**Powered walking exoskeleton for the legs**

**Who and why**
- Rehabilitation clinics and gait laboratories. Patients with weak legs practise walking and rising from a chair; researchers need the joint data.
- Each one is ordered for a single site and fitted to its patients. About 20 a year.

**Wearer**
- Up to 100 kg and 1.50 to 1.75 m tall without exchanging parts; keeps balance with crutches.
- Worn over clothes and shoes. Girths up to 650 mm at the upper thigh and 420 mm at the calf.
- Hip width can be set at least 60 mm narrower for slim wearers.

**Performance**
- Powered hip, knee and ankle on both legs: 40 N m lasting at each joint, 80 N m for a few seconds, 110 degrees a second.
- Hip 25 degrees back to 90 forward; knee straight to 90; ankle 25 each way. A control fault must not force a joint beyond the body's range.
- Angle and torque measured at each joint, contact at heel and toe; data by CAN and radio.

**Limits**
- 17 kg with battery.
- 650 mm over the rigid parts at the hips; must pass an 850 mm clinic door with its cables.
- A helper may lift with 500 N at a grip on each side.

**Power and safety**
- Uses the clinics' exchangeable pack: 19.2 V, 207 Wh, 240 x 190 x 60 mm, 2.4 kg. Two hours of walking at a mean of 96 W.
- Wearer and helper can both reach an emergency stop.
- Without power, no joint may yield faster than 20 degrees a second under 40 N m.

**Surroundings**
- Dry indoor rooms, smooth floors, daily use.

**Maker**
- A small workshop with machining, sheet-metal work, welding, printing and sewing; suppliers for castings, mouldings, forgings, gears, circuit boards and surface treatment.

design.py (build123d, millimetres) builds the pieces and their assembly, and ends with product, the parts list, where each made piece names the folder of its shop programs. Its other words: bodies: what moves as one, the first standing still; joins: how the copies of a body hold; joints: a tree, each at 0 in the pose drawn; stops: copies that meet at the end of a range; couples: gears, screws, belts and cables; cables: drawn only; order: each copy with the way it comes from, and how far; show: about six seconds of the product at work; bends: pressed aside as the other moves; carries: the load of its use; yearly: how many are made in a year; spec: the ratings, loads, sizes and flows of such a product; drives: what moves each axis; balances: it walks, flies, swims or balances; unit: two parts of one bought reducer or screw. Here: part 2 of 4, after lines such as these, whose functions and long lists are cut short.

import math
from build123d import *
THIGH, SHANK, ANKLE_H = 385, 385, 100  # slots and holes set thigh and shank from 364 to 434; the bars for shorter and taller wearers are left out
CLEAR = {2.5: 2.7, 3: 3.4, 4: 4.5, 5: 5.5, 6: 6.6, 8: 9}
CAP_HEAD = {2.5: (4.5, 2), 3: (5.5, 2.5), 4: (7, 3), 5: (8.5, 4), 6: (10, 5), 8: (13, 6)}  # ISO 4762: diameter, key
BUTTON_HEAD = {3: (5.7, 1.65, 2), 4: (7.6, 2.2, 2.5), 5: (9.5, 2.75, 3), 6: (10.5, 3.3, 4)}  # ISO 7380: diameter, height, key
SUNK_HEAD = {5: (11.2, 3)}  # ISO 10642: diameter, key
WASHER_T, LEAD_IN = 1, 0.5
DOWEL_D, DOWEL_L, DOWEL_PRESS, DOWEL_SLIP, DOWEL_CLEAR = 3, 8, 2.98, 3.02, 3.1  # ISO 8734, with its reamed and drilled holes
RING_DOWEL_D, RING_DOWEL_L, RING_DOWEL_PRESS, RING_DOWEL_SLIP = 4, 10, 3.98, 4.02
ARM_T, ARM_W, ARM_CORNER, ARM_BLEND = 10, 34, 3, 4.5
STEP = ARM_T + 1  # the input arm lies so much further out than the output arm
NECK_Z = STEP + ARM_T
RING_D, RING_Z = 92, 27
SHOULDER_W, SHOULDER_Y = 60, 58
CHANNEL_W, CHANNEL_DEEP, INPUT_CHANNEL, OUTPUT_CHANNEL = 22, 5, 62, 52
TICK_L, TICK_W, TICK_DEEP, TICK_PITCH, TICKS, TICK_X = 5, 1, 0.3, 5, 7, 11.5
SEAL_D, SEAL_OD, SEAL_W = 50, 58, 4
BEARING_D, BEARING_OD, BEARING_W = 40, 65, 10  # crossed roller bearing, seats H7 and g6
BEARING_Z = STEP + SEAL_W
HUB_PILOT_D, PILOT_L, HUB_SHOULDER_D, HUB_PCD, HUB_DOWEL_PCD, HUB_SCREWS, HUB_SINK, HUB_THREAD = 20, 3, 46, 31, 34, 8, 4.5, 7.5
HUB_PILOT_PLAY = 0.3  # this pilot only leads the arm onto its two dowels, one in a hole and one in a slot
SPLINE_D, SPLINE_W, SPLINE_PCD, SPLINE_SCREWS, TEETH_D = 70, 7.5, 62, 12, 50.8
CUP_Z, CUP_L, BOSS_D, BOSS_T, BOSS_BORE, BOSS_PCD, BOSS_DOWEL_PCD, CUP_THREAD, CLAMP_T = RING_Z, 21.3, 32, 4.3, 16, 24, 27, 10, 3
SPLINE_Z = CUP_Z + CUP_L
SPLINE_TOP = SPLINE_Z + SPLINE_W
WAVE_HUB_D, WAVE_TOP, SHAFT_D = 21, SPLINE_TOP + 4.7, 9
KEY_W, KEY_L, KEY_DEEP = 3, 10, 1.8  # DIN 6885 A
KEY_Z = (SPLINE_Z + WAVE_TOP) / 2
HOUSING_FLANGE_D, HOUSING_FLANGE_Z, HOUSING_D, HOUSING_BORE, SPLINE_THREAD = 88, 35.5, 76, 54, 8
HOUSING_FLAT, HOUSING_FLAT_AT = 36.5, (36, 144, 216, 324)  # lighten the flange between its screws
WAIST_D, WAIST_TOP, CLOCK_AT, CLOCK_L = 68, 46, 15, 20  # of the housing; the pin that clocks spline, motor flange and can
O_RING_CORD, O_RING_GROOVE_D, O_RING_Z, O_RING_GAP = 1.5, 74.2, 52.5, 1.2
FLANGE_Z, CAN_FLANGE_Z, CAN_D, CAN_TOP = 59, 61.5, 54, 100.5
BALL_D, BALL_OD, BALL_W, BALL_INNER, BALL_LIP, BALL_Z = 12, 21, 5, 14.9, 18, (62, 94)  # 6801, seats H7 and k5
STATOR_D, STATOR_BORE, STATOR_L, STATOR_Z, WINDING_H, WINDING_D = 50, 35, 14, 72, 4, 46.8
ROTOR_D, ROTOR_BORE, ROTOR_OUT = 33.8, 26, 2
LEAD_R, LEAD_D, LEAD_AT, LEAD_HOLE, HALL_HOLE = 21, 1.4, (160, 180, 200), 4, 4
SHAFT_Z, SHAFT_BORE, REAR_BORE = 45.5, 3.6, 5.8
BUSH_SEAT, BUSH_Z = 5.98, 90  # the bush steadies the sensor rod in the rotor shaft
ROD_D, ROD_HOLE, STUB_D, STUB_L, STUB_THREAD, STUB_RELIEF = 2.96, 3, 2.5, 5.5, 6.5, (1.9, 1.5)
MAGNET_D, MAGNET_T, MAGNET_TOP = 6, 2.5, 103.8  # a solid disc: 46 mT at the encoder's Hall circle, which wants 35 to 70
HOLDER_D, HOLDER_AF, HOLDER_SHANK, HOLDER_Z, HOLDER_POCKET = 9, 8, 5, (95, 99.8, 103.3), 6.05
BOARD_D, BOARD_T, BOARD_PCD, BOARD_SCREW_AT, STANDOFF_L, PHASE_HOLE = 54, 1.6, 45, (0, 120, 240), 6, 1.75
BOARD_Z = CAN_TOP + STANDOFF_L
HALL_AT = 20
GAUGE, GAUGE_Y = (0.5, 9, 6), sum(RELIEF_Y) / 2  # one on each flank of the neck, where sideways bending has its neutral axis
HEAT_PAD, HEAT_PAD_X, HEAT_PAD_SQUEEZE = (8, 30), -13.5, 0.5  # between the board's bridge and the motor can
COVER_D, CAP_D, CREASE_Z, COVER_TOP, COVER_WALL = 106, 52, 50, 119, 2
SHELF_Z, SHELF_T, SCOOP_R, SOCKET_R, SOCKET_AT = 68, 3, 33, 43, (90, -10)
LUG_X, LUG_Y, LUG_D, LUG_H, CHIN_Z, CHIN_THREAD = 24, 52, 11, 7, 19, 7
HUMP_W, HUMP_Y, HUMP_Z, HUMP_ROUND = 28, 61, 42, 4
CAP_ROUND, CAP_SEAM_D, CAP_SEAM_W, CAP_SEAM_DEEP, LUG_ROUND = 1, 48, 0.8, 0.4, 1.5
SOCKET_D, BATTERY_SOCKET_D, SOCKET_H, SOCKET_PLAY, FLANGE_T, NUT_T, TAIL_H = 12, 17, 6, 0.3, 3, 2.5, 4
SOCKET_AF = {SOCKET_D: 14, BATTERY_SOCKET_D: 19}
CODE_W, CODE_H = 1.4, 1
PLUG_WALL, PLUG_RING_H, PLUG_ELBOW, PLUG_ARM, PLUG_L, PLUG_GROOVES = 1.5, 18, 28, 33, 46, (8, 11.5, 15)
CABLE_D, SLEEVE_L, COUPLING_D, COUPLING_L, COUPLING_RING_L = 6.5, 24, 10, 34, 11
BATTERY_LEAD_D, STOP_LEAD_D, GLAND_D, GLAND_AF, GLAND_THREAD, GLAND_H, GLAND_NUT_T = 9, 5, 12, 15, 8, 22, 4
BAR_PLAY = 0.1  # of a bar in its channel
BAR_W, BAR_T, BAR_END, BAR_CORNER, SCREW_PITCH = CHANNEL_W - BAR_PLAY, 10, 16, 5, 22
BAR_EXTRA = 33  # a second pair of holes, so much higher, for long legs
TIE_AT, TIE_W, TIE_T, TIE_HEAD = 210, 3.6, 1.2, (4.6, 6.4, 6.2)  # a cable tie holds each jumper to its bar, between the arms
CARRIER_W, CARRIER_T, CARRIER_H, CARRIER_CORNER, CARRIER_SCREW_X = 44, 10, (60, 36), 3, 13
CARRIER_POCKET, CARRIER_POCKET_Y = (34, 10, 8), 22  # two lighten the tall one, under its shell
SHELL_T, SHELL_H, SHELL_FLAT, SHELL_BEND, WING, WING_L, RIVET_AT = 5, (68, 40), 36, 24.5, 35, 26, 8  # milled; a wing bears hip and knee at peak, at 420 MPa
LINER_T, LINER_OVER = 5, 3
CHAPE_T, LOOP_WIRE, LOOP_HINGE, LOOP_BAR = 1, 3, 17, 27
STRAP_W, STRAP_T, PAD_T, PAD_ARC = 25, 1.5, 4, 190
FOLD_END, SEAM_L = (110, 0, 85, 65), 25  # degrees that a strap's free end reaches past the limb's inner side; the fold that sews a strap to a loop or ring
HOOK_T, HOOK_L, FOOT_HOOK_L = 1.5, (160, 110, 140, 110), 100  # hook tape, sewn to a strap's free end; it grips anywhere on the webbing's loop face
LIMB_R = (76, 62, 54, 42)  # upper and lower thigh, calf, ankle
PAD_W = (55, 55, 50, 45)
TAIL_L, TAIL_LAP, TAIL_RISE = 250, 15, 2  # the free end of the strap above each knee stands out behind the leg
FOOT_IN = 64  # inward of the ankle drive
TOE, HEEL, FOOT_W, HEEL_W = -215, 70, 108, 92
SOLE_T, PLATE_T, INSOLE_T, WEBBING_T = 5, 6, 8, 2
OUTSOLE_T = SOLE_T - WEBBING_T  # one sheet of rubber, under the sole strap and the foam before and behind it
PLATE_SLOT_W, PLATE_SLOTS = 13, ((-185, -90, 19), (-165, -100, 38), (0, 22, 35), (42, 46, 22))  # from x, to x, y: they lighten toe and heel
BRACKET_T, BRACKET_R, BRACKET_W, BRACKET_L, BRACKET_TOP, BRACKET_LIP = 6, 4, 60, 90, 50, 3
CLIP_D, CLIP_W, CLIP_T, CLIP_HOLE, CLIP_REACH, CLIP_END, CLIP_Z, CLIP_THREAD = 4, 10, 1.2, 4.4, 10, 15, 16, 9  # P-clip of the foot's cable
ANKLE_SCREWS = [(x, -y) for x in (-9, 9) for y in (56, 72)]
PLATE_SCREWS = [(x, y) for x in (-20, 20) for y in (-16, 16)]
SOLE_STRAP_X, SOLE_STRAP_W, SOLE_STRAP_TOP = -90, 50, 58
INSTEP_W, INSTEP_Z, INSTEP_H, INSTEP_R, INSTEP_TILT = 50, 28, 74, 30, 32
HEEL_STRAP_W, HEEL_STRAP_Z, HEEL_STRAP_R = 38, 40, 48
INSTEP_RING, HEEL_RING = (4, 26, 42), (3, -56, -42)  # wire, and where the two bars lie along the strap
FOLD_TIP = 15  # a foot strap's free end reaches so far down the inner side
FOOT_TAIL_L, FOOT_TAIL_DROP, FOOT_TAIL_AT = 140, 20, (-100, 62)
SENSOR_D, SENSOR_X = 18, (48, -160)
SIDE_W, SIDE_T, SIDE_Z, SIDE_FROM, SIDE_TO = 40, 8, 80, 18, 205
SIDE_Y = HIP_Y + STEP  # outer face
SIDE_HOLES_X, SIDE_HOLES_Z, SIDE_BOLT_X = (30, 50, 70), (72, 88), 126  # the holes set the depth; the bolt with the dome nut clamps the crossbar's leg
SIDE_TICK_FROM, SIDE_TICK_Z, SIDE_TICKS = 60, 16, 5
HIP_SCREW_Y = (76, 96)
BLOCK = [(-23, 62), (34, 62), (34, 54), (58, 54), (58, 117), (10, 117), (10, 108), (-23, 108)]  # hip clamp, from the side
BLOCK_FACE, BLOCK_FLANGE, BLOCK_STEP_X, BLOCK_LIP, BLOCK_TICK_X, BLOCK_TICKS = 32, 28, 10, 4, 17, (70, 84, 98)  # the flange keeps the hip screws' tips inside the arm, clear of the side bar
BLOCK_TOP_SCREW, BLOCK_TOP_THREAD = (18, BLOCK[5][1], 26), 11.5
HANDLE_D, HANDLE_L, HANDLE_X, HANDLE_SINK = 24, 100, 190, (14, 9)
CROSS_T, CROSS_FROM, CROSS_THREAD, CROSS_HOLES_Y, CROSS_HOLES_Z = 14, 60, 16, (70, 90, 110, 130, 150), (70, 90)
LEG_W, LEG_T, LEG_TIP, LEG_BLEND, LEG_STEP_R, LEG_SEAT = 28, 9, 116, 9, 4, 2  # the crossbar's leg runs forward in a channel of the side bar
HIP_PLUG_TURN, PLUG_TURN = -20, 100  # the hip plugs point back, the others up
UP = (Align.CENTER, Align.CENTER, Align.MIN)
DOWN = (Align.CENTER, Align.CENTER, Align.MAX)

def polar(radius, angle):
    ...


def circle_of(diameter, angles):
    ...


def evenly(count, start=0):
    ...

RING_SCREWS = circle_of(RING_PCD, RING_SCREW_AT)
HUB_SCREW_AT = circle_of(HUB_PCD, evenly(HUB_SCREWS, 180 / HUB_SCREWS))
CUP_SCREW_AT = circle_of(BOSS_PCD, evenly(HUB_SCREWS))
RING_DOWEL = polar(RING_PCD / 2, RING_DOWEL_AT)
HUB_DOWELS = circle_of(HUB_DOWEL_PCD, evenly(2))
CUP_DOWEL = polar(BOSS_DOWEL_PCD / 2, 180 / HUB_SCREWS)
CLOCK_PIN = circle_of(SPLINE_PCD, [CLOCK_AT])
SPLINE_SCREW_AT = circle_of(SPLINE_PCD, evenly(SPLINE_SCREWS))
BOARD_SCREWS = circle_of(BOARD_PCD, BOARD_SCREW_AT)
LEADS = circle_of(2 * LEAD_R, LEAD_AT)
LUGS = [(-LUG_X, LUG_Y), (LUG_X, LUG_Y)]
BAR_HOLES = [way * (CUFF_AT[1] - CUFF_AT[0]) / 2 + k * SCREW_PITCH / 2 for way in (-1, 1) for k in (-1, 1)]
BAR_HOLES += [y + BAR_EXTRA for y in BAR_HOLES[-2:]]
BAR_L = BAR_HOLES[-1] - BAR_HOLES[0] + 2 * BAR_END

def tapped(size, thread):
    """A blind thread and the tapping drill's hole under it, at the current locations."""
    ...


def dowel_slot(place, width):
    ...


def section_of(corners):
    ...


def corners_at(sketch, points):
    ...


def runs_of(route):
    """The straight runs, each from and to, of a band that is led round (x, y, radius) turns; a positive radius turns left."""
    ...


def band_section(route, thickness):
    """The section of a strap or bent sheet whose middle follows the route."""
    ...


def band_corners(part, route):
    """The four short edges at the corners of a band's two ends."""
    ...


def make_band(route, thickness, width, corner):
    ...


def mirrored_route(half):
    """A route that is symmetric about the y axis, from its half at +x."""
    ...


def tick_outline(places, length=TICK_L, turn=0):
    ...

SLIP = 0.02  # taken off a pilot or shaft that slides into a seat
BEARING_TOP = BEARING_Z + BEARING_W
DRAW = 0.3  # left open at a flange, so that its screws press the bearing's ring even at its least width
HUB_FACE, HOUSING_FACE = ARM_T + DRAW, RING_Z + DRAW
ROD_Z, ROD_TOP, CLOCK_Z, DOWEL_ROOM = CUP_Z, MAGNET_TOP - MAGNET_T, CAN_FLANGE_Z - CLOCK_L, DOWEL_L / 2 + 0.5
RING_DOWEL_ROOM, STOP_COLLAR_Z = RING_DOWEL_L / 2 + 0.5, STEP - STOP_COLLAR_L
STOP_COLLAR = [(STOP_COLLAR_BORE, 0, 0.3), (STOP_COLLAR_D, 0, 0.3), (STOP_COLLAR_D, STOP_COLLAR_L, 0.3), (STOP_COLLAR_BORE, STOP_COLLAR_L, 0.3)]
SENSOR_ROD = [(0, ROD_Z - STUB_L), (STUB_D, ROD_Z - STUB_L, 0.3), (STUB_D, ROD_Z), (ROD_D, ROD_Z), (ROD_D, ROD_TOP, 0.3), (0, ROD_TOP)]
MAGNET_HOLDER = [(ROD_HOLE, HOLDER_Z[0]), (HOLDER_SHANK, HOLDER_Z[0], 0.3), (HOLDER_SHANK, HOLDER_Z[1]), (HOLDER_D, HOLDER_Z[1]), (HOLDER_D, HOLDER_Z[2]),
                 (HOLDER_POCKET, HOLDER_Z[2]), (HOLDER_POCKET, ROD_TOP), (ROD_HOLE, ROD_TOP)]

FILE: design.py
HUB = [(0, ARM_T - PILOT_L), (HUB_PILOT_D - HUB_PILOT_PLAY, ARM_T - PILOT_L, LEAD_IN), (HUB_PILOT_D - HUB_PILOT_PLAY, HUB_FACE), (BEARING_D - SLIP, HUB_FACE, LEAD_IN), (BEARING_D - SLIP, BEARING_TOP),
       (HUB_SHOULDER_D, BEARING_TOP), (HUB_SHOULDER_D, CUP_Z, 0.3), (BOSS_BORE - SLIP, CUP_Z), (BOSS_BORE - SLIP, CUP_Z + PILOT_L, LEAD_IN), (0, CUP_Z + PILOT_L)]
SEAL_RING = [(BEARING_D, ARM_T, 0.3), (SEAL_D, ARM_T, 0.3), (SEAL_D, BEARING_Z, LEAD_IN), (BEARING_D, BEARING_Z, 0.3)]
CLAMP_Z = CUP_Z + BOSS_T
CLAMP_BORE = 5
CUP_CLAMP = [(CLAMP_BORE, CLAMP_Z - 1), (BOSS_BORE - 0.1, CLAMP_Z - 1, 0.3), (BOSS_BORE - 0.1, CLAMP_Z), (BOSS_D, CLAMP_Z, LEAD_IN), (BOSS_D, CLAMP_Z + CLAMP_T, 0.3), (CLAMP_BORE, CLAMP_Z + CLAMP_T)]
HOUSING = [(SEAL_OD, BEARING_TOP), (BEARING_OD - SLIP, BEARING_TOP, LEAD_IN), (BEARING_OD - SLIP, HOUSING_FACE), (HOUSING_FLANGE_D, HOUSING_FACE, LEAD_IN), (HOUSING_FLANGE_D, HOUSING_FLANGE_Z, LEAD_IN),
           (HOUSING_D, HOUSING_FLANGE_Z), (HOUSING_D, O_RING_Z + 1), (O_RING_GROOVE_D, O_RING_Z + 1), (O_RING_GROOVE_D, O_RING_Z), (SPLINE_D, O_RING_Z, 0.3), (SPLINE_D, SPLINE_Z), (HOUSING_BORE, SPLINE_Z, 0.3),
           (HOUSING_BORE, HOUSING_FLANGE_Z + 3), (SEAL_OD, HOUSING_FLANGE_Z + 1)]
MOTOR_FLANGE = [(BALL_LIP, BALL_Z[0] - 1), (WAVE_HUB_D + 3, BALL_Z[0] - 1), (WAVE_HUB_D + 3, SPLINE_TOP + 1), (HOUSING_BORE, SPLINE_TOP + 1), (HOUSING_BORE, SPLINE_TOP), (SPLINE_D, SPLINE_TOP),
                (SPLINE_D, O_RING_Z + O_RING_GAP, 0.3), (HOUSING_D, O_RING_Z + O_RING_GAP, 0.3), (HOUSING_D, FLANGE_Z, 0.3), (STATOR_D, FLANGE_Z), (STATOR_D, CAN_FLANGE_Z, LEAD_IN),
                (BALL_OD + 9, CAN_FLANGE_Z), (BALL_OD + 9, BALL_Z[0] + BALL_W, LEAD_IN), (BALL_OD, BALL_Z[0] + BALL_W, 0.3), (BALL_OD, BALL_Z[0]), (BALL_LIP, BALL_Z[0])]
STATOR_SEAT, STATOR_TOP, END_FLOAT = STATOR_D + 0.04, STATOR_Z + STATOR_L, 0.2
MOTOR_CAN = [(STATOR_SEAT, FLANGE_Z, LEAD_IN), (HOUSING_D, FLANGE_Z, 0.3), (HOUSING_D, CAN_FLANGE_Z, 0.3), (CAN_D, CAN_FLANGE_Z), (CAN_D, CAN_TOP, LEAD_IN), (BALL_LIP, CAN_TOP),
             (BALL_LIP, BALL_Z[1] + BALL_W + END_FLOAT), (BALL_OD, BALL_Z[1] + BALL_W + END_FLOAT), (BALL_OD, BALL_Z[1], LEAD_IN), (WINDING_D + 1.6, BALL_Z[1]), (WINDING_D + 1.6, STATOR_TOP), (STATOR_SEAT, STATOR_TOP)]
ROTOR_Z, COLLAR_D = STATOR_Z - ROTOR_OUT, BALL_INNER - 0.4
ROTOR_SHAFT = [(SHAFT_BORE, SHAFT_Z), (SHAFT_D - SLIP, SHAFT_Z, LEAD_IN), (SHAFT_D - SLIP, WAVE_TOP), (BALL_D, WAVE_TOP, 0.3), (BALL_D, BALL_Z[0] + BALL_W), (COLLAR_D, BALL_Z[0] + BALL_W),
               (COLLAR_D, ROTOR_Z - 2), (ROTOR_BORE + 2, ROTOR_Z - 2, 0.3), (ROTOR_BORE + 2, ROTOR_Z), (ROTOR_BORE - 0.04, ROTOR_Z), (ROTOR_BORE - 0.04, STATOR_TOP + ROTOR_OUT, LEAD_IN),
               (COLLAR_D, STATOR_TOP + ROTOR_OUT), (COLLAR_D, BALL_Z[1]), (BALL_D, BALL_Z[1]), (BALL_D, BALL_Z[1] + BALL_W, LEAD_IN), (BUSH_SEAT, BALL_Z[1] + BALL_W, LEAD_IN),
               (BUSH_SEAT, BUSH_Z), (REAR_BORE, BUSH_Z), (REAR_BORE, BALL_Z[0] + 0.4), (SHAFT_BORE, BALL_Z[0])]
CLIP_GROOVE_D, CLIP_GROOVE_W, CIRCLIP_T = 8.6, 1.1, 1  # DIN 471, 9 x 1


def make_output_hub():
    with BuildPart() as hub:
        revolve(section_of(HUB), axis=Axis.Z)
        with Locations(Plane.XY.offset(HUB_FACE)):
            with Locations(HUB_SCREW_AT):
                tapped(4, HUB_THREAD)
            with Locations(HUB_DOWELS[0]):
                Hole(DOWEL_SLIP / 2, DOWEL_ROOM)
        extrude(Pos(Z=HUB_FACE) * dowel_slot(HUB_DOWELS[1], DOWEL_SLIP), amount=DOWEL_ROOM, mode=Mode.SUBTRACT)
        with Locations(Plane.XY.offset(CUP_Z)):
            with Locations(CUP_SCREW_AT):
                tapped(5, CUP_THREAD)
            tapped(STUB_D, STUB_THREAD)
        extrude(Pos(Z=CUP_Z) * dowel_slot(CUP_DOWEL, DOWEL_SLIP), amount=-DOWEL_ROOM, mode=Mode.SUBTRACT)
        with Locations((0, 0, CUP_Z + PILOT_L)):
            CounterSinkHole(ROD_HOLE / 2, ROD_HOLE / 2 + LEAD_IN, PILOT_L, 90)
    return hub.part


def make_stop_collar():
    with BuildPart() as collar:
        revolve(section_of(STOP_COLLAR), axis=Axis.Z)
    return collar.part


def make_seal_ring():
    with BuildPart() as ring:
        revolve(section_of(SEAL_RING), axis=Axis.Z)
    return ring.part


def make_cup_clamp():
    with BuildPart() as clamp:
        revolve(section_of(CUP_CLAMP), axis=Axis.Z)
        with Locations(CUP_SCREW_AT):
            Hole(CLEAR[5] / 2, CLAMP_Z + CLAMP_T)
    return clamp.part


def make_gear_housing():
    with BuildPart() as housing:
        revolve(section_of(HOUSING), axis=Axis.Z)
        revolve(section_of([(WAIST_D, HOUSING_FLANGE_Z), (HOUSING_FLANGE_D, HOUSING_FLANGE_Z), (HOUSING_FLANGE_D, WAIST_TOP), (WAIST_D, WAIST_TOP)]), axis=Axis.Z, mode=Mode.SUBTRACT)
        with Locations(RING_SCREWS):
            Hole(4 / 2, HOUSING_FLANGE_Z)
        extrude(Pos(Z=HOUSING_FACE) * dowel_slot(RING_DOWEL, RING_DOWEL_SLIP), amount=RING_DOWEL_ROOM, mode=Mode.SUBTRACT)
        with Locations([Rot(0, 0, angle) * Pos(HOUSING_FLAT, 0, RING_Z) for angle in HOUSING_FLAT_AT]):
            Box(ARM_T, HOUSING_FLANGE_D, ARM_T, align=(Align.MIN, Align.CENTER, Align.MIN), mode=Mode.SUBTRACT)
        with Locations(Plane.XY.offset(SPLINE_Z)):
            with Locations(SPLINE_SCREW_AT):
                tapped(3, SPLINE_THREAD)
            with Locations(CLOCK_PIN):
                Hole(DOWEL_PRESS / 2, SPLINE_Z - CLOCK_Z)
    return housing.part


def make_motor_flange():
    with BuildPart() as flange:
        revolve(section_of(MOTOR_FLANGE), axis=Axis.Z)
        with Locations(SPLINE_SCREW_AT):
            Hole(CLEAR[3] / 2, CAN_TOP)
        with Locations(CLOCK_PIN):
            Hole(DOWEL_CLEAR / 2, CAN_TOP)
    return flange.part


def make_motor_can():
    with BuildPart() as can:
        revolve(section_of(MOTOR_CAN), axis=Axis.Z)
        with Locations(SPLINE_SCREW_AT):
            Hole(CLEAR[3] / 2, CAN_TOP)
        with Locations(CLOCK_PIN):
            Hole(DOWEL_CLEAR / 2, CAN_TOP)
        with Locations(Plane.XY.offset(CAN_TOP)):
            with Locations(BOARD_SCREWS):
                Hole(2.5 / 2, CAN_TOP - BALL_Z[1])
            with Locations(LEADS):
                Hole(LEAD_HOLE / 2, CAN_TOP - BALL_Z[1])
            with Locations(polar(LEAD_R, HALL_AT)):
                Hole(HALL_HOLE / 2, CAN_TOP - BALL_Z[1])
    return can.part


def make_rotor_shaft():
    with BuildPart() as shaft:
        revolve(section_of(ROTOR_SHAFT), axis=Axis.Z)
        with BuildSketch(Plane.XY.offset(SPLINE_Z)):
            Circle(SHAFT_D)
            Circle(CLIP_GROOVE_D / 2, mode=Mode.SUBTRACT)
        extrude(amount=-CLIP_GROOVE_W, mode=Mode.SUBTRACT)
        with BuildSketch(Plane((0, SHAFT_D / 2 - KEY_DEEP, KEY_Z), x_dir=(0, 0, 1), z_dir=(0, 1, 0))):
            SlotOverall(KEY_L, KEY_W)
        extrude(amount=KEY_W, mode=Mode.SUBTRACT)
    return shaft.part


def make_sensor_rod():
    """Carries the output's angle through the hollow rotor shaft to the magnet. It is screwed into the hub last, and comes out first for service."""
    with BuildPart() as rod:
        revolve(section_of(SENSOR_ROD), axis=Axis.Z)
        with BuildSketch(Plane.XY.offset(ROD_Z)):
            Circle(ROD_D)
            Circle(STUB_RELIEF[0] / 2, mode=Mode.SUBTRACT)
        extrude(amount=-STUB_RELIEF[1], mode=Mode.SUBTRACT)
    return rod.part


def holder_outline():
    with BuildSketch() as outline:
        Circle(HOLDER_D / 2)
        Rectangle(2 * HOLDER_D, HOLDER_AF, mode=Mode.INTERSECT)
    return outline.sketch


def make_magnet_holder():
    """Centres the magnet, which is bonded against the rod's end; its flats take the spanner."""
    with BuildPart() as holder:
        revolve(section_of(MAGNET_HOLDER), axis=Axis.Z)
        extrude(holder_outline(), amount=MAGNET_TOP, mode=Mode.INTERSECT)
    return holder.part


def make_drive_board():
    with BuildPart() as board:
        Cylinder(BOARD_D / 2, BOARD_T, align=UP)
        with Locations(BOARD_SCREWS):
            Hole(CLEAR[2.5] / 2)
        with Locations(LEADS):
            Hole(PHASE_HOLE / 2)
    return board.part


def cover_section(wall):
    """Barrel, cone and cap, so far under the outside."""
    slope = math.atan2(COVER_D - CAP_D, 2 * (COVER_TOP - CREASE_Z))
    crease = (COVER_D / 2 - wall, CREASE_Z - wall * math.tan(slope / 2))
    cap = (CAP_D / 2 - wall * math.tan(math.pi / 4 - slope / 2), COVER_TOP - wall)
    with BuildSketch(Plane.XZ) as section:
        Polygon((0, STEP), (crease[0], STEP), crease, cap, (0, cap[1]), align=None)
        fillet(corners_at(section, [crease]), 20 - wall)
        fillet(corners_at(section, [cap]), CAP_ROUND)
    return section.sketch


def shelf_outline(radius, width):
    with BuildSketch() as outline:
        with BuildLine(mode=Mode.PRIVATE) as middle:
            CenterArc((0, 0), radius, SOCKET_AT[1] - 3, SOCKET_AT[0] - SOCKET_AT[1] + 6)
        SlotArc(middle.edge(), width)
    return outline.sketch


def make_cover_body(wall):
    """The cover's outside as a solid, or with a wall the room inside it."""
    floor = SHELF_Z - (SHELF_T if wall else 0)
    with BuildPart() as body:
        revolve(Rot(0, 0, 200) * cover_section(wall), axis=Axis.Z)
        extrude(Pos(Z=HUMP_Z) * shelf_outline(SOCKET_R, COVER_D - 2 * SOCKET_R - 2 * wall), amount=floor - HUMP_Z)
        extrude(Pos(Z=floor) * shelf_outline(SCOOP_R + 14, 2 * (14 + wall)), amount=COVER_TOP, mode=Mode.SUBTRACT)
        with BuildPart() as hump:
            with BuildSketch(Plane.YZ) as flank:
                Polygon((RING_D / 2 - 6, NECK_Z), (HUMP_Y - wall, NECK_Z), (HUMP_Y - wall, HUMP_Z - 8 - wall), (COVER_D / 2 - 1 - wall, HUMP_Z - wall), (RING_D / 2 - 6, HUMP_Z - wall), align=None)
                fillet(corners_at(flank, [(HUMP_Y, HUMP_Z - 8), (COVER_D / 2, HUMP_Z)]), 8 - wall)
            extrude(amount=HUMP_W / 2 - wall, both=True)
            fillet([e for e in hump.faces().filter_by(Axis.X).edges() if e.center().Z > NECK_Z + 1 and e.center().Y > RING_D / 2 - 5], HUMP_ROUND - wall)
    return body.part


def socket_hexagon(size, play=0):
    with BuildSketch() as outline:
        RegularPolygon((SOCKET_AF[size] + play) / 2, 6, major_radius=False, rotation=30)
    return outline.sketch


def make_left_cover():
    with BuildPart() as cover:
        add(make_cover_body(0))
        with BuildPart() as lugs:
            with BuildSketch(Plane.XY.offset(NECK_Z)):
                for x, y in LUGS:
                    SlotCenterPoint((x, y - 3), (x, y), LUG_D)
            extrude(amount=LUG_H)
            fillet(lugs.edges().group_by(Axis.Z)[-1], LUG_ROUND)
        with BuildSketch(Plane.XY.offset(COVER_TOP)):  # the seam round the cap
            Circle(CAP_SEAM_D / 2 + CAP_SEAM_W)
            Circle(CAP_SEAM_D / 2, mode=Mode.SUBTRACT)
        extrude(amount=-CAP_SEAM_DEEP, mode=Mode.SUBTRACT)
        add(make_cover_body(COVER_WALL), mode=Mode.SUBTRACT)
        with BuildSketch(Plane.XY.offset(STEP)):  # pads that centre it on the ring
            with PolarLocations(COVER_D / 2 - 5, 3, start_angle=-90):
                Rectangle(7, 10)
            Circle(RING_D / 2, mode=Mode.SUBTRACT)
        extrude(amount=RING_Z - STEP - 2)
        with Locations((0, SHOULDER_Y, STEP)):
            Box(SHOULDER_W + 1, SHOULDER_Y, ARM_T, align=UP, mode=Mode.SUBTRACT)
        with Locations([(x, y, NECK_Z) for x, y in LUGS]):
            Hole(CLEAR[3] / 2, LUG_H)
        with Locations(Plane((0, LEAD_IN - COVER_D / 2, CHIN_Z), z_dir=(0, -1, 0))):
            Hole(CLEAR[3] / 2, 8)
            Cylinder(3.2, 2, align=UP, mode=Mode.SUBTRACT)
        with BuildSketch(Plane.XY.offset(SHELF_Z - SHELF_T)):  # pockets that hold the sockets against turning
            with Locations(circle_of(2 * SOCKET_R, SOCKET_AT)):
                Circle(COVER_D / 2 - SOCKET_R - LEAD_IN)
                add(socket_hexagon(SOCKET_D, SOCKET_PLAY), rotation=PLUG_TURN, mode=Mode.SUBTRACT)
            Circle(SOCKET_R - SOCKET_AF[SOCKET_D] / 2 + 1, mode=Mode.SUBTRACT)
        extrude(amount=-FLANGE_T)
        with Locations([(*polar(SOCKET_R, a), SHELF_Z) for a in SOCKET_AT]):
            Hole((SOCKET_D + SOCKET_PLAY) / 2, SHELF_T)
    return cover.part


def make_right_cover():
    with BuildPart() as cover:
        add(mirror(make_left_cover(), Plane.YZ, mode=Mode.PRIVATE))
    return cover.part


# ================================================================ Drive: bought pieces, in the drive's own frame
def make_turned(corners):
    with BuildPart() as piece:
        revolve(section_of(corners), axis=Axis.Z)
    return piece.part


def make_ring(bore, outside, start, length, *edge):
    return make_turned([(bore, start, *edge), (outside, start, *edge), (outside, start + length, *edge), (bore, start + length, *edge)])


def make_disc(diameter, thickness):
    with BuildPart() as disc:
        Cylinder(diameter / 2, thickness, align=UP)
    return disc.part


def make_lip_seal():
    return make_turned([(SEAL_OD - 4, STEP), (SEAL_OD, STEP), (SEAL_OD, BEARING_Z), (SEAL_OD - 2, BEARING_Z), (SEAL_OD - 2, STEP + 1.2), (SEAL_OD - 4.5, STEP + 1.2), (SEAL_D + 1.2, STEP + 3), (SEAL_D, STEP + 2.4)])


def make_circular_spline():
    with BuildPart() as ring:
        revolve(section_of([(TEETH_D + 0.1, SPLINE_Z), (SPLINE_D, SPLINE_Z, 0.7), (SPLINE_D, SPLINE_TOP, 0.7), (TEETH_D + 0.1, SPLINE_TOP)]), axis=Axis.Z)
        with Locations(SPLINE_SCREW_AT):
            Hole(3.5 / 2, SPLINE_TOP)
        with Locations(CLOCK_PIN):
            Hole(DOWEL_CLEAR / 2, SPLINE_TOP)
    return ring.part


def make_flexspline():
    rim = TEETH_D - 0.4
    with BuildPart() as cup:
        revolve(section_of([(BOSS_BORE, CUP_Z, 0.4), (BOSS_D, CUP_Z), (BOSS_D, CUP_Z + 0.3), (rim - 0.6, CUP_Z + 0.3, 2.1), (rim - 0.6, SPLINE_Z - 0.6), (rim, SPLINE_Z), (rim, SPLINE_TOP),
                            (rim - 1.8, SPLINE_TOP), (rim - 1.8, CUP_Z + 0.9, 1.8), (BOSS_D, CUP_Z + 0.9), (BOSS_D, CLAMP_Z), (BOSS_BORE, CLAMP_Z, 0.3)]), axis=Axis.Z)
        with Locations(CUP_SCREW_AT):
            Hole(CLEAR[5] / 2, CLAMP_Z)
        with Locations(circle_of(BOSS_DOWEL_PCD, evenly(2, 180 / HUB_SCREWS))):
            Hole(DOWEL_PRESS / 2, CLAMP_Z)
    return cup.part


def make_wave_generator():
    race, top = TEETH_D - 2.5, SPLINE_TOP - 0.3
    with BuildPart() as plug:
        revolve(section_of([(SHAFT_D, SPLINE_Z), (race, SPLINE_Z), (race, top), (race - 3.5, top), (race - 3.5, top - 2), (race - 9.5, top - 2), (race - 9.5, top),
                            (WAVE_HUB_D, top), (WAVE_HUB_D, WAVE_TOP), (SHAFT_D, WAVE_TOP, 0.3)]), axis=Axis.Z)
        with Locations((0, SHAFT_D / 2, KEY_Z)):
            Box(KEY_W, 2.8, 2 * KEY_L, mode=Mode.SUBTRACT)
    return plug.part


def make_key():
    with BuildPart() as key:
        with BuildSketch(Plane((0, SHAFT_D / 2 - KEY_DEEP, KEY_Z), x_dir=(0, 0, 1), z_dir=(0, 1, 0))):
            SlotOverall(KEY_L, KEY_W)
        extrude(amount=KEY_W)
    return key.part


def make_circlip():
    with BuildPart() as clip:
        with BuildSketch(Plane.XY.offset(SPLINE_Z)):
            with Locations((0, 0.3)):
                Circle(CLIP_GROOVE_D / 2 + 1.4)
            with Locations((-1.9, -5.7), (1.9, -5.7)):
                Circle(1.5)
                Circle(0.6, mode=Mode.SUBTRACT)
            Circle(CLIP_GROOVE_D / 2, mode=Mode.SUBTRACT)
            Rectangle(1, SHAFT_D, align=(Align.CENTER, Align.MAX), mode=Mode.SUBTRACT)
        extrude(amount=-CIRCLIP_T)
    return clip.part


def make_o_ring():
    with BuildPart() as ring:
        Torus((SPLINE_D + O_RING_CORD) / 2, O_RING_CORD / 2)
    return ring.part


def make_ball_outer_ring():
    return make_turned([(BALL_INNER + 0.1, 0.3), (BALL_LIP, 0.3), (BALL_LIP, 0), (BALL_OD, 0, 0.3), (BALL_OD, BALL_W, 0.3), (BALL_LIP, BALL_W), (BALL_LIP, BALL_W - 0.3), (BALL_INNER + 0.1, BALL_W - 0.3)])


def make_stator_windings():
    with BuildPart() as windings:
        for start in (STATOR_Z - WINDING_H, STATOR_TOP):
            revolve(section_of([(STATOR_BORE + 2.6, start, 0.6), (WINDING_D, start, 0.6), (WINDING_D, start + WINDING_H, 0.6), (STATOR_BORE + 2.6, start + WINDING_H, 0.6)]), axis=Axis.Z)
    return windings.part


def make_motor_leads():
    """The Hall sensor ring on the upper windings, and the three phase leads that rise into the drive board."""
    start = STATOR_TOP + WINDING_H
    with BuildPart() as leads:
        with Locations((0, 0, start)):
            Cylinder(LEAD_R + 2, 1.2, align=UP)
            Hole(STATOR_BORE / 2 + 0.4)
        with Locations([(x, y, start) for x, y in LEADS]):
            Cylinder(LEAD_D / 2, BOARD_Z + BOARD_T + 1 - start, align=UP)
    return leads.part


def make_strain_gauge():
    with BuildPart() as gauge:
        Box(*GAUGE)
    return gauge.part


def make_heat_pad():
    with BuildPart() as pad:
        with Locations((HEAT_PAD_X, 0, CAN_TOP)):
            Box(*HEAT_PAD, STANDOFF_L + HEAT_PAD_SQUEEZE, align=UP)
    return pad.part


SOCKET_BACK = -SHELF_T - FLANGE_T


def code_keys(size, keys, play=0):
    with BuildSketch(Plane.XY.offset(SOCKET_H)) as outline:
        for angle in keys:
            with Locations(polar(size / 2 - PLUG_WALL, angle)):
                Rectangle(2 * CODE_H + play, CODE_W + play, rotation=angle)
    return outline.sketch


def make_socket(keys, size=SOCKET_D):
    mouth = size - 2 * PLUG_WALL
    with BuildPart() as socket:
        revolve(section_of([(0, -SHELF_T), (size, -SHELF_T), (size, 2 * SOCKET_H), (mouth, 2 * SOCKET_H), (mouth, SOCKET_H), (0, SOCKET_H)]), axis=Axis.Z)
        extrude(code_keys(size, keys), amount=SOCKET_H)
        extrude(Pos(Z=SOCKET_BACK) * socket_hexagon(size), amount=FLANGE_T)
        with Locations((0, 0, SOCKET_BACK)):
            Cylinder(size / 4, TAIL_H, align=DOWN)  # solder cups
    return socket.part


def make_nut(size, across, height):
    with BuildPart() as nut:
        with BuildSketch():
            RegularPolygon(across / 2, 6, major_radius=False)
            Circle(size / 2, mode=Mode.SUBTRACT)
        extrude(amount=height)
    return nut.part


def make_plug_ring(size=SOCKET_D):
    outside = size + 2 * PLUG_WALL
    grooves = [corner for z in PLUG_GROOVES for corner in ((outside, z), (outside - 1, z), (outside - 1, z + 1), (outside, z + 1))]
    return make_turned([(size, 4), (outside, 4, 0.5), *grooves, (outside, PLUG_RING_H, 0.5), (size, PLUG_RING_H)])


def make_socket_cap():
    outside, mouth = SOCKET_D + 2 * PLUG_WALL, 2 * SOCKET_H
    return make_turned([(SOCKET_D, 4), (outside, 4, 0.5), (outside, mouth + 2, 1), (0, mouth + 2), (0, mouth), (SOCKET_D, mouth)])


def make_plug(keys, angled, size=SOCKET_D, lead=CABLE_D):
    """The moulded body of a cable plug; the cable leaves along z, or along x if it is angled."""
    neck = PLUG_ELBOW if angled else PLUG_RING_H + 6
    reach = PLUG_ARM if angled else PLUG_L - neck
    nose, body = size - 2 * PLUG_WALL - 0.1, size + 2 * PLUG_WALL - 0.6
    with BuildPart() as plug:
        revolve(section_of([(0, SOCKET_H), (nose, SOCKET_H), (nose, 2 * SOCKET_H), (size - 0.1, 2 * SOCKET_H), (size - 0.1, PLUG_RING_H), (body, PLUG_RING_H), (body, neck), (0, neck)]), axis=Axis.Z)
        extrude(code_keys(size, keys, 0.2), amount=SOCKET_H, mode=Mode.SUBTRACT)
        if angled:
            with Locations((0, 0, neck)):
                Sphere(body / 2 + 0.6)
        with Locations(Plane((0, 0, neck), z_dir=(1, 0, 0) if angled else (0, 0, 1))):
            Cone(body / 2, lead / 2 + (3 if angled else 1.5), reach, align=UP)
    return plug.part


def make_gland():
    with BuildPart() as gland:
        revolve(section_of([(0, -GLAND_THREAD), (GLAND_D, -GLAND_THREAD), (GLAND_D, 5.5), (16.7, 5.5), (16.7, 17), (GLAND_D, GLAND_H), (0, GLAND_H)]), axis=Axis.Z)
        add(make_nut(GLAND_D, GLAND_AF, 3.5))
        Hole(STOP_LEAD_D / 2 + 0.2)
    return gland.part


def make_standoff():
    with BuildPart() as standoff:
        with BuildSketch():
            RegularPolygon(2.5, 6, major_radius=False)
        extrude(amount=STANDOFF_L)
        Cylinder(2.5 / 2, 6, align=DOWN)
        with Locations((0, 0, STANDOFF_L)):
            Hole(2.5 / 2, 4.5)
    return standoff.part


def make_cap_screw(size, length):
    head, key = CAP_HEAD[size]
    with BuildPart() as screw:
        revolve(section_of([(0, -length), (size, -length, 0.12 * size), (size, 0), (head, 0), (head, size, 0.1 * size), (0, size)]), axis=Axis.Z)
        with BuildSketch(Plane.XY.offset(size)):
            RegularPolygon(key / 2, 6, major_radius=False)
        extrude(amount=-0.55 * size, mode=Mode.SUBTRACT)
    return screw.part


def make_button_screw(size, length):
    head, height, key = BUTTON_HEAD[size]
    with BuildPart() as screw:
        with BuildSketch(Plane.XZ):
            with BuildLine():
                Polyline((0.7 * key, height), (0, height), (0, -length), (0.38 * size, -length), (size / 2, 0.12 * size - length), (size / 2, 0), (head / 2, 0), (head / 2, 0.15 * height))
                RadiusArc((0.7 * key, height), (head / 2, 0.15 * height), 0.55 * head)
            make_face()
        revolve(axis=Axis.Z)
        with BuildSketch(Plane.XY.offset(height)):
            RegularPolygon(key / 2, 6, major_radius=False)
        extrude(amount=-0.65 * height, mode=Mode.SUBTRACT)
    return screw.part


def make_sunk_screw(size, length):
    head, key = SUNK_HEAD[size]
    with BuildPart() as screw:
        revolve(section_of([(0, -length), (size, -length, 0.1 * size), (size, (size - head) / 2), (head, 0), (0, 0)]), axis=Axis.Z)
        with BuildSketch():
            RegularPolygon(key / 2, 6, major_radius=False)
        extrude(amount=-0.44 * size, mode=Mode.SUBTRACT)
    return screw.part


def make_tapping_screw(length):
    with BuildPart() as screw:
        revolve(section_of([(0, -length), (0.6, -length), (2.9, 2.3 - length), (2.9, 0), (5.5, 0), (5.5, 2.4, 1), (0, 2.4)]), axis=Axis.Z)
        with Locations((0, 0, 2.4)):
            Box(3, 0.7, 2.4, mode=Mode.SUBTRACT)
            Box(0.7, 3, 2.4, mode=Mode.SUBTRACT)
    return screw.part


def make_rivet(grip):
    with BuildPart() as rivet:
        with BuildSketch(Plane.XZ):
            with BuildLine():
                Polyline((3.5, 0), (2, 0), (2, -grip), (3.5, -grip))
                RadiusArc((3.5, -grip), (0, -grip - 2.4), 3.8)
                Line((0, -grip - 2.4), (0, 2.4))
                RadiusArc((0, 2.4), (3.5, 0), 3.8)
            make_face()
        revolve(axis=Axis.Z)
    return rivet.part


# ================================================================ Links and cuffs
def plate_outline(width, height, corner):
    with BuildSketch() as outline:
        RectangleRounded(width, height, corner)
    return outline.sketch

def bar_outline():
    return Pos(0, BAR_EXTRA / 2) * plate_outline(BAR_W, BAR_L, BAR_CORNER)


def make_link_bar():
    with BuildPart() as bar:
        extrude(bar_outline(), amount=BAR_T)
        with Locations([(0, y) for y in BAR_HOLES]):
            Hole(CLEAR[5] / 2)
    return bar.part


TIED_CABLE_Z = (BAR_T + CABLE_D) / 2


def make_cable_tie():
    """Pulled tight round a link bar, which runs along y, and the jumper on its outer face; the tail is cut off at the head."""
    x, z = BAR_W / 2, BAR_T / 2
    (_, onto), (off, _) = runs_of([(x, z, 0), (0, TIED_CABLE_Z, CABLE_D / 2), (-x, z, 0)])
    with BuildPart() as tie:
        with BuildSketch(Plane.XZ):
            with BuildLine():
                Polyline(off, (-x, z), (-x, -z), (x, -z), (x, z), onto)
                RadiusArc(off, onto, CABLE_D / 2)
            bundle = make_face()
            offset(amount=TIE_T)
            add(bundle, mode=Mode.SUBTRACT)
        extrude(amount=TIE_W / 2, both=True)
        with Locations((x, 0, 0)):
            Box(*TIE_HEAD, align=(Align.MIN, Align.CENTER, Align.CENTER))
    return tie.part


CARRIER_LINK_HOLES = [(0, -SCREW_PITCH / 2), (0, SCREW_PITCH / 2)]
CARRIER_SHELL_HOLES = [(-CARRIER_SCREW_X, 0), (CARRIER_SCREW_X, 0)]


def carrier_pockets(size):
    return [] if size else [Pos(0, way * CARRIER_POCKET_Y) * plate_outline(*CARRIER_POCKET[:2], ARM_BLEND) for way in (-1, 1)]


def make_cuff_carrier(size):
    """Holds a cuff, and is the nut of the two screws that set the link's length."""
    with BuildPart() as carrier:
        extrude(plate_outline(CARRIER_W, CARRIER_H[size], CARRIER_CORNER), amount=CARRIER_T)
        with Locations(CARRIER_LINK_HOLES):
            Hole(5 / 2)
        with Locations(CARRIER_SHELL_HOLES):
            Hole(4 / 2)
        for pocket in carrier_pockets(size):
            extrude(pocket, amount=CARRIER_POCKET[2], mode=Mode.SUBTRACT)
    return carrier.part


def on_wing(along, inward, way=1):
    """A point so far along a cuff's wing, and so far inward of its outer face."""
    foot = Vector(SHELL_FLAT / 2, SHELL_BEND + SHELL_T / 2) + Vector(polar(SHELL_BEND + SHELL_T / 2 - inward, WING - 90)) + Vector(polar(along, WING))
    return way * foot.X, foot.Y


def wing_plane(way):
    """On the wing's outer face at the rivet, with x toward the wing's tip."""
    return Plane(on_wing(RIVET_AT, 0, way), x_dir=polar(1, 90 - way * (90 - WING)), z_dir=polar(1, way * WING - 90))


def cuff_route(inward, length):
    return mirrored_route([(SHELL_FLAT / 2, SHELL_BEND + SHELL_T / 2, SHELL_BEND + SHELL_T / 2 - inward), (*on_wing(length, inward), 0)])


SHELL_ROUTE = cuff_route(SHELL_T / 2, WING_L)
LINER_ROUTE = cuff_route(SHELL_T + LINER_T / 2, WING_L + LINER_OVER)


def make_cuff_layer(route, thickness, height, screw_hole, rivet_hole):
    with BuildPart() as layer:
        extrude(band_section(route, thickness), amount=height / 2, both=True)
        fillet(band_corners(layer.part, route), 10)
        with Locations([Plane((x, 0, 0), z_dir=(0, -1, 0)) for x, _ in CARRIER_SHELL_HOLES]):
            Hole(screw_hole / 2, SHELL_T + LINER_T)
        with Locations(wing_plane(-1), wing_plane(1)):
            Hole(rivet_hole / 2, SHELL_T + LINER_T + 1)
    return layer.part


def make_cuff_shell(size):
    return make_cuff_layer(SHELL_ROUTE, SHELL_T, SHELL_H[size], CLEAR[4], 4.1)


def make_cuff_liner(size):
    return make_cuff_layer(LINER_ROUTE, LINER_T, SHELL_H[size] + 2 * LINER_OVER, 9, 9)


LOOP_Z = CHAPE_T + LOOP_WIRE / 2


def make_strap_loop():
    """A wire loop for 25 mm webbing in its riveted chape."""
    with BuildPart() as loop:
        with BuildSketch():
            Circle(8)
            Polygon((-2, -7.7), (LOOP_HINGE, -12), (LOOP_HINGE, 12), (-2, 7.7), align=None)
            Circle(4.1 / 2, mode=Mode.SUBTRACT)
        extrude(amount=CHAPE_T)
        with Locations((LOOP_HINGE, 0, LOOP_Z + 0.1)):
            Cylinder(LOOP_Z - 0.1, 23, rotation=(90, 0, 0))
        with BuildPart():
            with BuildLine(Plane.XY.offset(LOOP_Z)) as path:
                FilletPolyline(*[(x, y * (STRAP_W / 2 + 3)) for x, y in ((LOOP_HINGE, -1), (LOOP_BAR, -1), (LOOP_BAR, 1), (LOOP_HINGE, 1))], radius=2.5, close=True)
            with BuildSketch(Plane((LOOP_BAR, 0, LOOP_Z), z_dir=(0, 1, 0))):
                Circle(LOOP_WIRE / 2)
            sweep(path=path.wire())
    return loop.part


def limb_centre(cuff):
    return SHELL_T + LINER_T + LIMB_R[cuff]


def sewn_fold(before, bar, thickness):
    """The end of a route that comes from one turn to a left turn round a bar: it closes on itself, and is sewn there."""
    (start, end), = runs_of([before, bar])
    back = (start - end).normalized()
    across, layer = back.cross(Vector(0, 0, 1)), thickness + 0.02
    bend, tip = end + back * (3 * bar[2]) + across * (layer + bar[2]), end + back * SEAM_L + across * layer
    return [before, bar, (bend.X, bend.Y, -bar[2]), (tip.X, tip.Y, 0)]


def off_limb(cuff, radius, angle, way):
    """The tip of a band that leaves its circle round the limb at this angle, anticlockwise if the way is positive."""
    tip = Vector(0, limb_centre(cuff)) + Vector(polar(radius, angle)) + Vector(polar(2, angle + 90 * way))
    return tip.X, tip.Y, 0


def strap_route(cuff):
    """From the free end round the limb to the front loop, and under itself back to the rear loop, where it is sewn. The whole fold is there to be let out."""
    centre, radius = limb_centre(cuff), LIMB_R[cuff] + PAD_T + STRAP_T / 2
    over = radius + STRAP_T + HOOK_T
    front, back = [(*on_wing(RIVET_AT + LOOP_BAR, -LOOP_Z, way), (LOOP_WIRE + STRAP_T) / 2) for way in (-1, 1)]
    return [off_limb(cuff, over, 90 - FOLD_END[cuff], -1), (0, centre, over), front, *sewn_fold((0, centre, -radius), back, STRAP_T)]


def pad_route(cuff):
    radius, centre = LIMB_R[cuff] + PAD_T / 2, Vector(0, limb_centre(cuff))
    tip = centre + Vector(polar(radius, 90 - PAD_ARC / 2)) + Vector(polar(5, -PAD_ARC / 2))
    return mirrored_route([(0, centre.Y, -radius), (tip.X, tip.Y, 0)])


def make_leg_strap(cuff):
    return make_band(strap_route(cuff), STRAP_T, STRAP_W, 3)


def hook_route(cuff):
    radius, end = LIMB_R[cuff] + PAD_T + STRAP_T + HOOK_T / 2, 90 - FOLD_END[cuff]
    return [off_limb(cuff, radius, end, -1), (0, limb_centre(cuff), radius), off_limb(cuff, radius, end + math.degrees((HOOK_L[cuff] - 4) / radius), 1)]


def make_hook_tape(cuff):
    return make_band(hook_route(cuff), HOOK_T, STRAP_W, 1)


def make_leg_pad(cuff):
    return make_band(pad_route(cuff), PAD_T, PAD_W[cuff], 4.5)


def make_knee_strap_tail():
    """Hook-faced all along, so that it grips wherever a thicker leg draws it in."""
    with BuildPart() as tail:
        extrude(plate_outline(TAIL_L, STRAP_W, 3), amount=STRAP_T)
    return tail.part


# ================================================================ Foot
PLATE_TOP = SOLE_T + PLATE_T
ARCH = (SOLE_STRAP_X - SOLE_STRAP_W / 2 - 1, SOLE_STRAP_X + SOLE_STRAP_W / 2 + 1)


def foot_outline():
    with BuildSketch() as outline:
        half = [(TOE, FOOT_W / 2), (ARCH[1] + 10, FOOT_W / 2), (HEEL, HEEL_W / 2)]
        Polygon(*[(x, -y) for x, y in half], *half[::-1], align=None)
        fillet(outline.vertices().group_by(Axis.X)[0], FOOT_W / 2 - 4)
        fillet(outline.vertices().group_by(Axis.X)[-1], HEEL_W / 2 - 2)
    return outline.sketch


def make_footplate():
    with BuildPart() as plate:
        extrude(foot_outline(), amount=PLATE_T)
        with Locations([Plane((x, y, 0), z_dir=(0, 0, -1)) for x, y in PLATE_SCREWS]):
            CounterSinkHole(CLEAR[5] / 2, SUNK_HEAD[5][0] / 2, counter_sink_angle=90)
        with BuildSketch():
            for start, end, y in PLATE_SLOTS:
                with Locations([((start + end) / 2, way * y) for way in (-1, 1)]):
                    SlotCenterToCenter(end - start, PLATE_SLOT_W)
        extrude(amount=PLATE_T, mode=Mode.SUBTRACT)
    return plate.part


def make_fore_sole():
    with BuildPart() as sole:
        extrude(foot_outline(), amount=WEBBING_T)
        split(bisect_by=Plane.YZ.offset(ARCH[0]), keep=Keep.BOTTOM)
    return sole.part


def make_heel_sole():
    with BuildPart() as sole:
        extrude(foot_outline(), amount=WEBBING_T)
        split(bisect_by=Plane.YZ.offset(ARCH[1]), keep=Keep.TOP)
    return sole.part


def make_outsole():
    with BuildPart() as sole:
        extrude(foot_outline(), amount=OUTSOLE_T)
    return sole.part


def make_insole():
    """Open at -y for the bracket, over which it stands so that the shoe presses the sensors; turned over for the right foot."""
    with BuildPart() as insole:
        with BuildSketch():
            add(foot_outline())
            with Locations((0, BRACKET_L - FOOT_IN + 4)):
                Rectangle(BRACKET_W + 12, BRACKET_L, align=(Align.CENTER, Align.MAX), mode=Mode.SUBTRACT)
            with Locations((sum(SENSOR_X) / 2, 0)):
                SlotOverall(SENSOR_X[0] - SENSOR_X[1] - SENSOR_D + 4, 4, mode=Mode.SUBTRACT)
        extrude(amount=INSOLE_T / 2, both=True)
    return insole.part


# The bracket's x runs inward from the ankle arm, its y fore and aft, its z up from the floor.
BRACKET_HOLES = [(0, x, ANKLE_H + y) for x, y in ANKLE_SCREWS]
BRACKET_TAPPED = [(FOOT_IN + y, x, PLATE_TOP) for x, y in PLATE_SCREWS]
CLIP_X = (BRACKET_T - BRACKET_LIP) / 2


def bracket_outline():
    return Pos((BRACKET_L - BRACKET_LIP) / 2, 0) * plate_outline(BRACKET_L + BRACKET_LIP, BRACKET_W, 2)


def make_foot_bracket():
    """The ankle arm lies in its channel, so that the ankle's torque passes by the flanks."""
    with BuildPart() as bracket:
        extrude(Pos(Z=PLATE_TOP) * bracket_outline(), amount=BRACKET_TOP - PLATE_TOP)
        with BuildSketch(Plane.XZ) as step:
            with Locations((BRACKET_T, PLATE_TOP + BRACKET_T)):
                Rectangle(BRACKET_L, BRACKET_TOP, align=Align.MIN)
            fillet(corners_at(step, [(0, 0)]), BRACKET_R)
        extrude(amount=BRACKET_W, both=True, mode=Mode.SUBTRACT)
        Box(BRACKET_T, ARM_W + BAR_PLAY, BRACKET_TOP, align=(Align.MAX, Align.CENTER, Align.MIN), mode=Mode.SUBTRACT)
        with Locations([Plane(at, z_dir=(-1, 0, 0)) for at in BRACKET_HOLES]):
            Hole(CLEAR[5] / 2, BRACKET_T)
        with Locations(BRACKET_TAPPED):
            Hole(5 / 2, BRACKET_T)
        with Locations([Plane((CLIP_X, way * BRACKET_W / 2, CLIP_Z + CLIP_REACH), z_dir=(0, way, 0)) for way in (-1, 1)]):  # the rear one takes the cable's clip
            tapped(4, CLIP_THREAD)
    return bracket.part


CLIP_GRIP = 2 * CLIP_T + 0.2


def make_cable_clip():
    """The cable runs along y above the origin, and the screw stands at +x."""
    loop, bend, upper = (CLIP_D + CLIP_T) / 2, 1 + CLIP_T / 2, CLIP_GRIP - CLIP_T / 2
    route = [(CLIP_END, CLIP_T / 2, 0), (0, loop + CLIP_T / 2, -loop), (loop + bend + 0.1, upper + bend, bend), (CLIP_END, upper, 0)]
    with BuildPart() as clip:
        extrude(Plane.XZ * band_section(route, CLIP_T), amount=CLIP_W / 2, both=True)
        with Locations((CLIP_REACH, 0)):
            Hole(CLIP_HOLE / 2)
    return clip.part


# A foot strap's x runs outward across the foot; its y runs up, and the heel strap's back.
TAB_X = FOOT_W / 2 + 1 + WEBBING_T / 2
SOLE_STRAP_ROUTE = mirrored_route([(TAB_X - 3, SOLE_T - WEBBING_T / 2 + 3, 3), (TAB_X, SOLE_STRAP_TOP, 0)])
INSTEP_X, HEEL_STRAP_X = [TAB_X + way * (WEBBING_T + STRAP_T) / 2 for way in (1, -1)]  # outside and inside the sole strap's tabs
FOLD_OVER = STRAP_T + HOOK_T
INSTEP_WRAP, HEEL_WRAP = [(ring[0] + STRAP_T) / 2 for ring in (INSTEP_RING, HEEL_RING)]
INSTEP_RING_X, HEEL_RING_X = INSTEP_X + INSTEP_WRAP, HEEL_STRAP_X - HEEL_WRAP


def foot_routes(start, outer, top, radius, bar):
    """A strap that is sewn to the inner tab, passes round the shoe and through its ring, and is folded back over itself; and the hook tape under its end."""
    bends = [(start[0] + radius, top - radius), (outer - radius, top - radius)]

    def fold(over):
        return [(*bends[0], radius + over), (start[0] - over, top - radius - FOLD_TIP, 0)]

    straight = FOOT_HOOK_L - FOLD_TIP - math.pi / 2 * (radius + FOLD_OVER / 2)
    return ([(*start, 0), *[(*bend, -radius) for bend in bends], bar, (*bends[1], radius + FOLD_OVER), *fold(FOLD_OVER)],
            [(bends[0][0] + straight, top + FOLD_OVER / 2, 0), *fold(FOLD_OVER / 2)])


INSTEP_ROUTE, INSTEP_HOOK_ROUTE = foot_routes((-INSTEP_X, 0), INSTEP_X, INSTEP_H, INSTEP_R, (INSTEP_RING_X, INSTEP_RING[2], INSTEP_WRAP))
HEEL_STRAP_ROUTE, HEEL_HOOK_ROUTE = foot_routes((-HEEL_STRAP_X, SOLE_STRAP_X - 4), HEEL_STRAP_X - FOLD_OVER, HEEL - 4, HEEL_STRAP_R, (HEEL_RING_X, HEEL_RING[2], HEEL_WRAP))
# A ring's tab lies about the bar that it holds; its long leaf is sewn to the sole strap.
INSTEP_TAB_ROUTE, HEEL_TAB_ROUTE = [sewn_fold((wrap, -length, 0), (0, 0, wrap), STRAP_T) for wrap, length in ((INSTEP_WRAP, INSTEP_RING[1]), (HEEL_WRAP, HEEL_RING[1] - SOLE_STRAP_X + 4))]


def make_sole_strap():
    """A sling that is bonded under the plate, so that the foot's straps pull it against the plate."""
    return make_band(SOLE_STRAP_ROUTE, WEBBING_T, SOLE_STRAP_W, 4)


def make_instep_strap():
    return make_band(INSTEP_ROUTE, STRAP_T, INSTEP_W, 4)


def make_instep_hook_tape():
    return make_band(INSTEP_HOOK_ROUTE, HOOK_T, INSTEP_W, 4)


def make_instep_ring_tab():
    return make_band(INSTEP_TAB_ROUTE, STRAP_T, INSTEP_W, 4)


def make_heel_strap():
    return make_band(HEEL_STRAP_ROUTE, STRAP_T, HEEL_STRAP_W, 4)


def make_heel_hook_tape():
    return make_band(HEEL_HOOK_ROUTE, HOOK_T, HEEL_STRAP_W, 4)


def make_heel_ring_tab():
    return make_band(HEEL_TAB_ROUTE, STRAP_T, HEEL_STRAP_W, 4)


def make_strap_ring(width, wire, first, second):
    with BuildPart() as ring:
        with BuildLine(Plane.YZ) as path:
            FilletPolyline(*[(bar, way * (width / 2 + wire)) for bar, way in ((first, -1), (second, -1), (second, 1), (first, 1))], radius=wire, close=True)
        with BuildSketch():
            with Locations((0, first)):
                Circle(wire / 2)
        sweep(path=path.wire())
    return ring.part


def make_foot_strap_tail():
    with BuildPart() as tail:
        extrude(plate_outline(FOOT_TAIL_L, STRAP_W, 3), amount=STRAP_T)
    return tail.part


# ================================================================ Pelvic frame
CLAMP_SCREWS = [(x, z) for x in SIDE_HOLES_X[:2] for z in SIDE_HOLES_Z]


def block_outline():
    with BuildSketch() as outline:
        Polygon(*BLOCK, align=None)
        fillet(corners_at(outline, [BLOCK[k] for k in (1, 6)]), 5.5)
        fillet(corners_at(outline, [BLOCK[k] for k in (0, 2, 3, 4, 5, 7)]), 2)
    return outline.sketch


def make_left_hip_clamp():
    """Joins hip arm and side bar; each lies in a channel of it, so that the hip's torque passes by their flanks."""
    seat = NECK_Z - CHANNEL_DEEP
    with BuildPart() as clamp:
        extrude(Pos(Z=STEP - BLOCK_LIP) * block_outline(), amount=BLOCK_FACE - STEP + BLOCK_LIP)
        with Locations((BLOCK_STEP_X, SIDE_Z, BLOCK_FLANGE)):
            Box(100, 100, ARM_T, align=(Align.MAX, Align.CENTER, Align.MIN), mode=Mode.SUBTRACT)
        with Locations((0, SIDE_Z, STEP)):
            Box(200, SIDE_W + BAR_PLAY, ARM_T, align=DOWN, mode=Mode.SUBTRACT)
        with Locations((0, SIDE_Z, seat)):
            Box(100, 100, 2 * ARM_T, align=(Align.MAX, Align.CENTER, Align.MAX), mode=Mode.SUBTRACT)
        with Locations((0, SIDE_Z, NECK_Z)):
            Box(ARM_W + BAR_PLAY, 100, 2 * ARM_T, align=DOWN, mode=Mode.SUBTRACT)
        with Locations(CLAMP_SCREWS + [(0, y) for y in HIP_SCREW_Y]):
            Hole(CLEAR[5] / 2)
        with Locations(Plane(BLOCK_TOP_SCREW, z_dir=(0, 1, 0))):
            tapped(4, BLOCK_TOP_THREAD)
        extrude(Pos(Z=BLOCK_FACE) * tick_outline([(BLOCK_TICK_X, y) for y in BLOCK_TICKS], 2 * TICK_L), amount=-TICK_DEEP, mode=Mode.SUBTRACT)
    return clamp.part


def make_right_hip_clamp():
    with BuildPart() as clamp:
        add(mirror(make_left_hip_clamp(), Plane.YZ, mode=Mode.PRIVATE))
    return clamp.part


SIDE_TAPPED = [(x, z - SIDE_Z) for x in SIDE_HOLES_X for z in SIDE_HOLES_Z]
SIDE_SCALE = [(SIDE_TICK_FROM + k * TICK_PITCH, way * SIDE_TICK_Z) for way in (-1, 1) for k in range(SIDE_TICKS)]


def side_outline():
    return Pos((SIDE_FROM + SIDE_TO) / 2, 0) * plate_outline(SIDE_TO - SIDE_FROM, SIDE_W, 2)


def side_channel():
    start, end = LEG_TIP - 6, SIDE_TO + 20
    return Pos((start + end) / 2, 0) * plate_outline(end - start, LEG_W + BAR_PLAY, 5.5)


def make_side_bar():
    with BuildPart() as bar:
        extrude(side_outline(), amount=SIDE_T)
        extrude(side_channel(), amount=LEG_SEAT, mode=Mode.SUBTRACT)
        with Locations((HANDLE_X, 0)):
            Hole(CLEAR[8] / 2)
        with Locations((SIDE_BOLT_X, 0)):
            Hole(CLEAR[6] / 2)
        with Locations(SIDE_TAPPED):
            Hole(5 / 2)
        extrude(Pos(Z=SIDE_T) * tick_outline(SIDE_SCALE, turn=90), amount=-TICK_DEEP, mode=Mode.SUBTRACT)
    return bar.part


# The crossbar's x runs outward from the middle of the pelvis, its y forward from the handle's axis.
CROSS_TO, CROSS_SHOULDER = SIDE_Y - SIDE_T + LEG_SEAT, SIDE_Y - SIDE_T - DRAW
LEG_FACE, LEG_L, LEG_BOLT = CROSS_TO - LEG_T, HANDLE_X - LEG_TIP, HANDLE_X - SIDE_BOLT_X
CROSS_TAPPED = [(y, CROSS_T / 2, z - SIDE_Z) for y in CROSS_HOLES_Y for z in CROSS_HOLES_Z]


def cross_outline():
    corners = [(CROSS_FROM, CROSS_T / 2), (CROSS_FROM, -CROSS_T / 2), (CROSS_TO, -CROSS_T / 2), (CROSS_TO, LEG_L), (LEG_FACE, LEG_L), (LEG_FACE, CROSS_T / 2)]
    with BuildSketch() as outline:
        Polygon(*corners, align=None)
        fillet(corners_at(outline, corners[-1:]), LEG_BLEND)
        fillet(corners_at(outline, corners[:-1]), LEAD_IN)
    return outline.sketch


def make_crossbar():
    """Half of the crossbar; its rows of holes set the width over the hips to 648, 608 or 568. The handle's screw and the bolt clamp its leg to the side bar."""
    with BuildPart() as bar:
        extrude(cross_outline(), amount=SIDE_W / 2, both=True)
        with BuildSketch(Plane.YZ):
            with Locations([(CROSS_T / 2, way * LEG_W) for way in (-1, 1)]):
                RectangleRounded(2 * LEG_L, LEG_W, LEG_STEP_R, align=(Align.MIN, Align.CENTER))
        extrude(amount=CROSS_TO, mode=Mode.SUBTRACT)
        with Locations([(CROSS_SHOULDER, 0, way * LEG_W) for way in (-1, 1)]):
            Box(LEG_T, 2 * LEG_L, LEG_W, align=(Align.MIN, Align.CENTER, Align.CENTER), mode=Mode.SUBTRACT)
        with Locations([Plane(at, z_dir=(0, 1, 0)) for at in CROSS_TAPPED]):
            Hole(5 / 2)
        with Locations(Plane.YZ.offset(CROSS_TO)):
            tapped(8, CROSS_THREAD)
            with Locations((LEG_BOLT, 0)):
                Hole(CLEAR[6] / 2, LEG_T)
    return bar.part
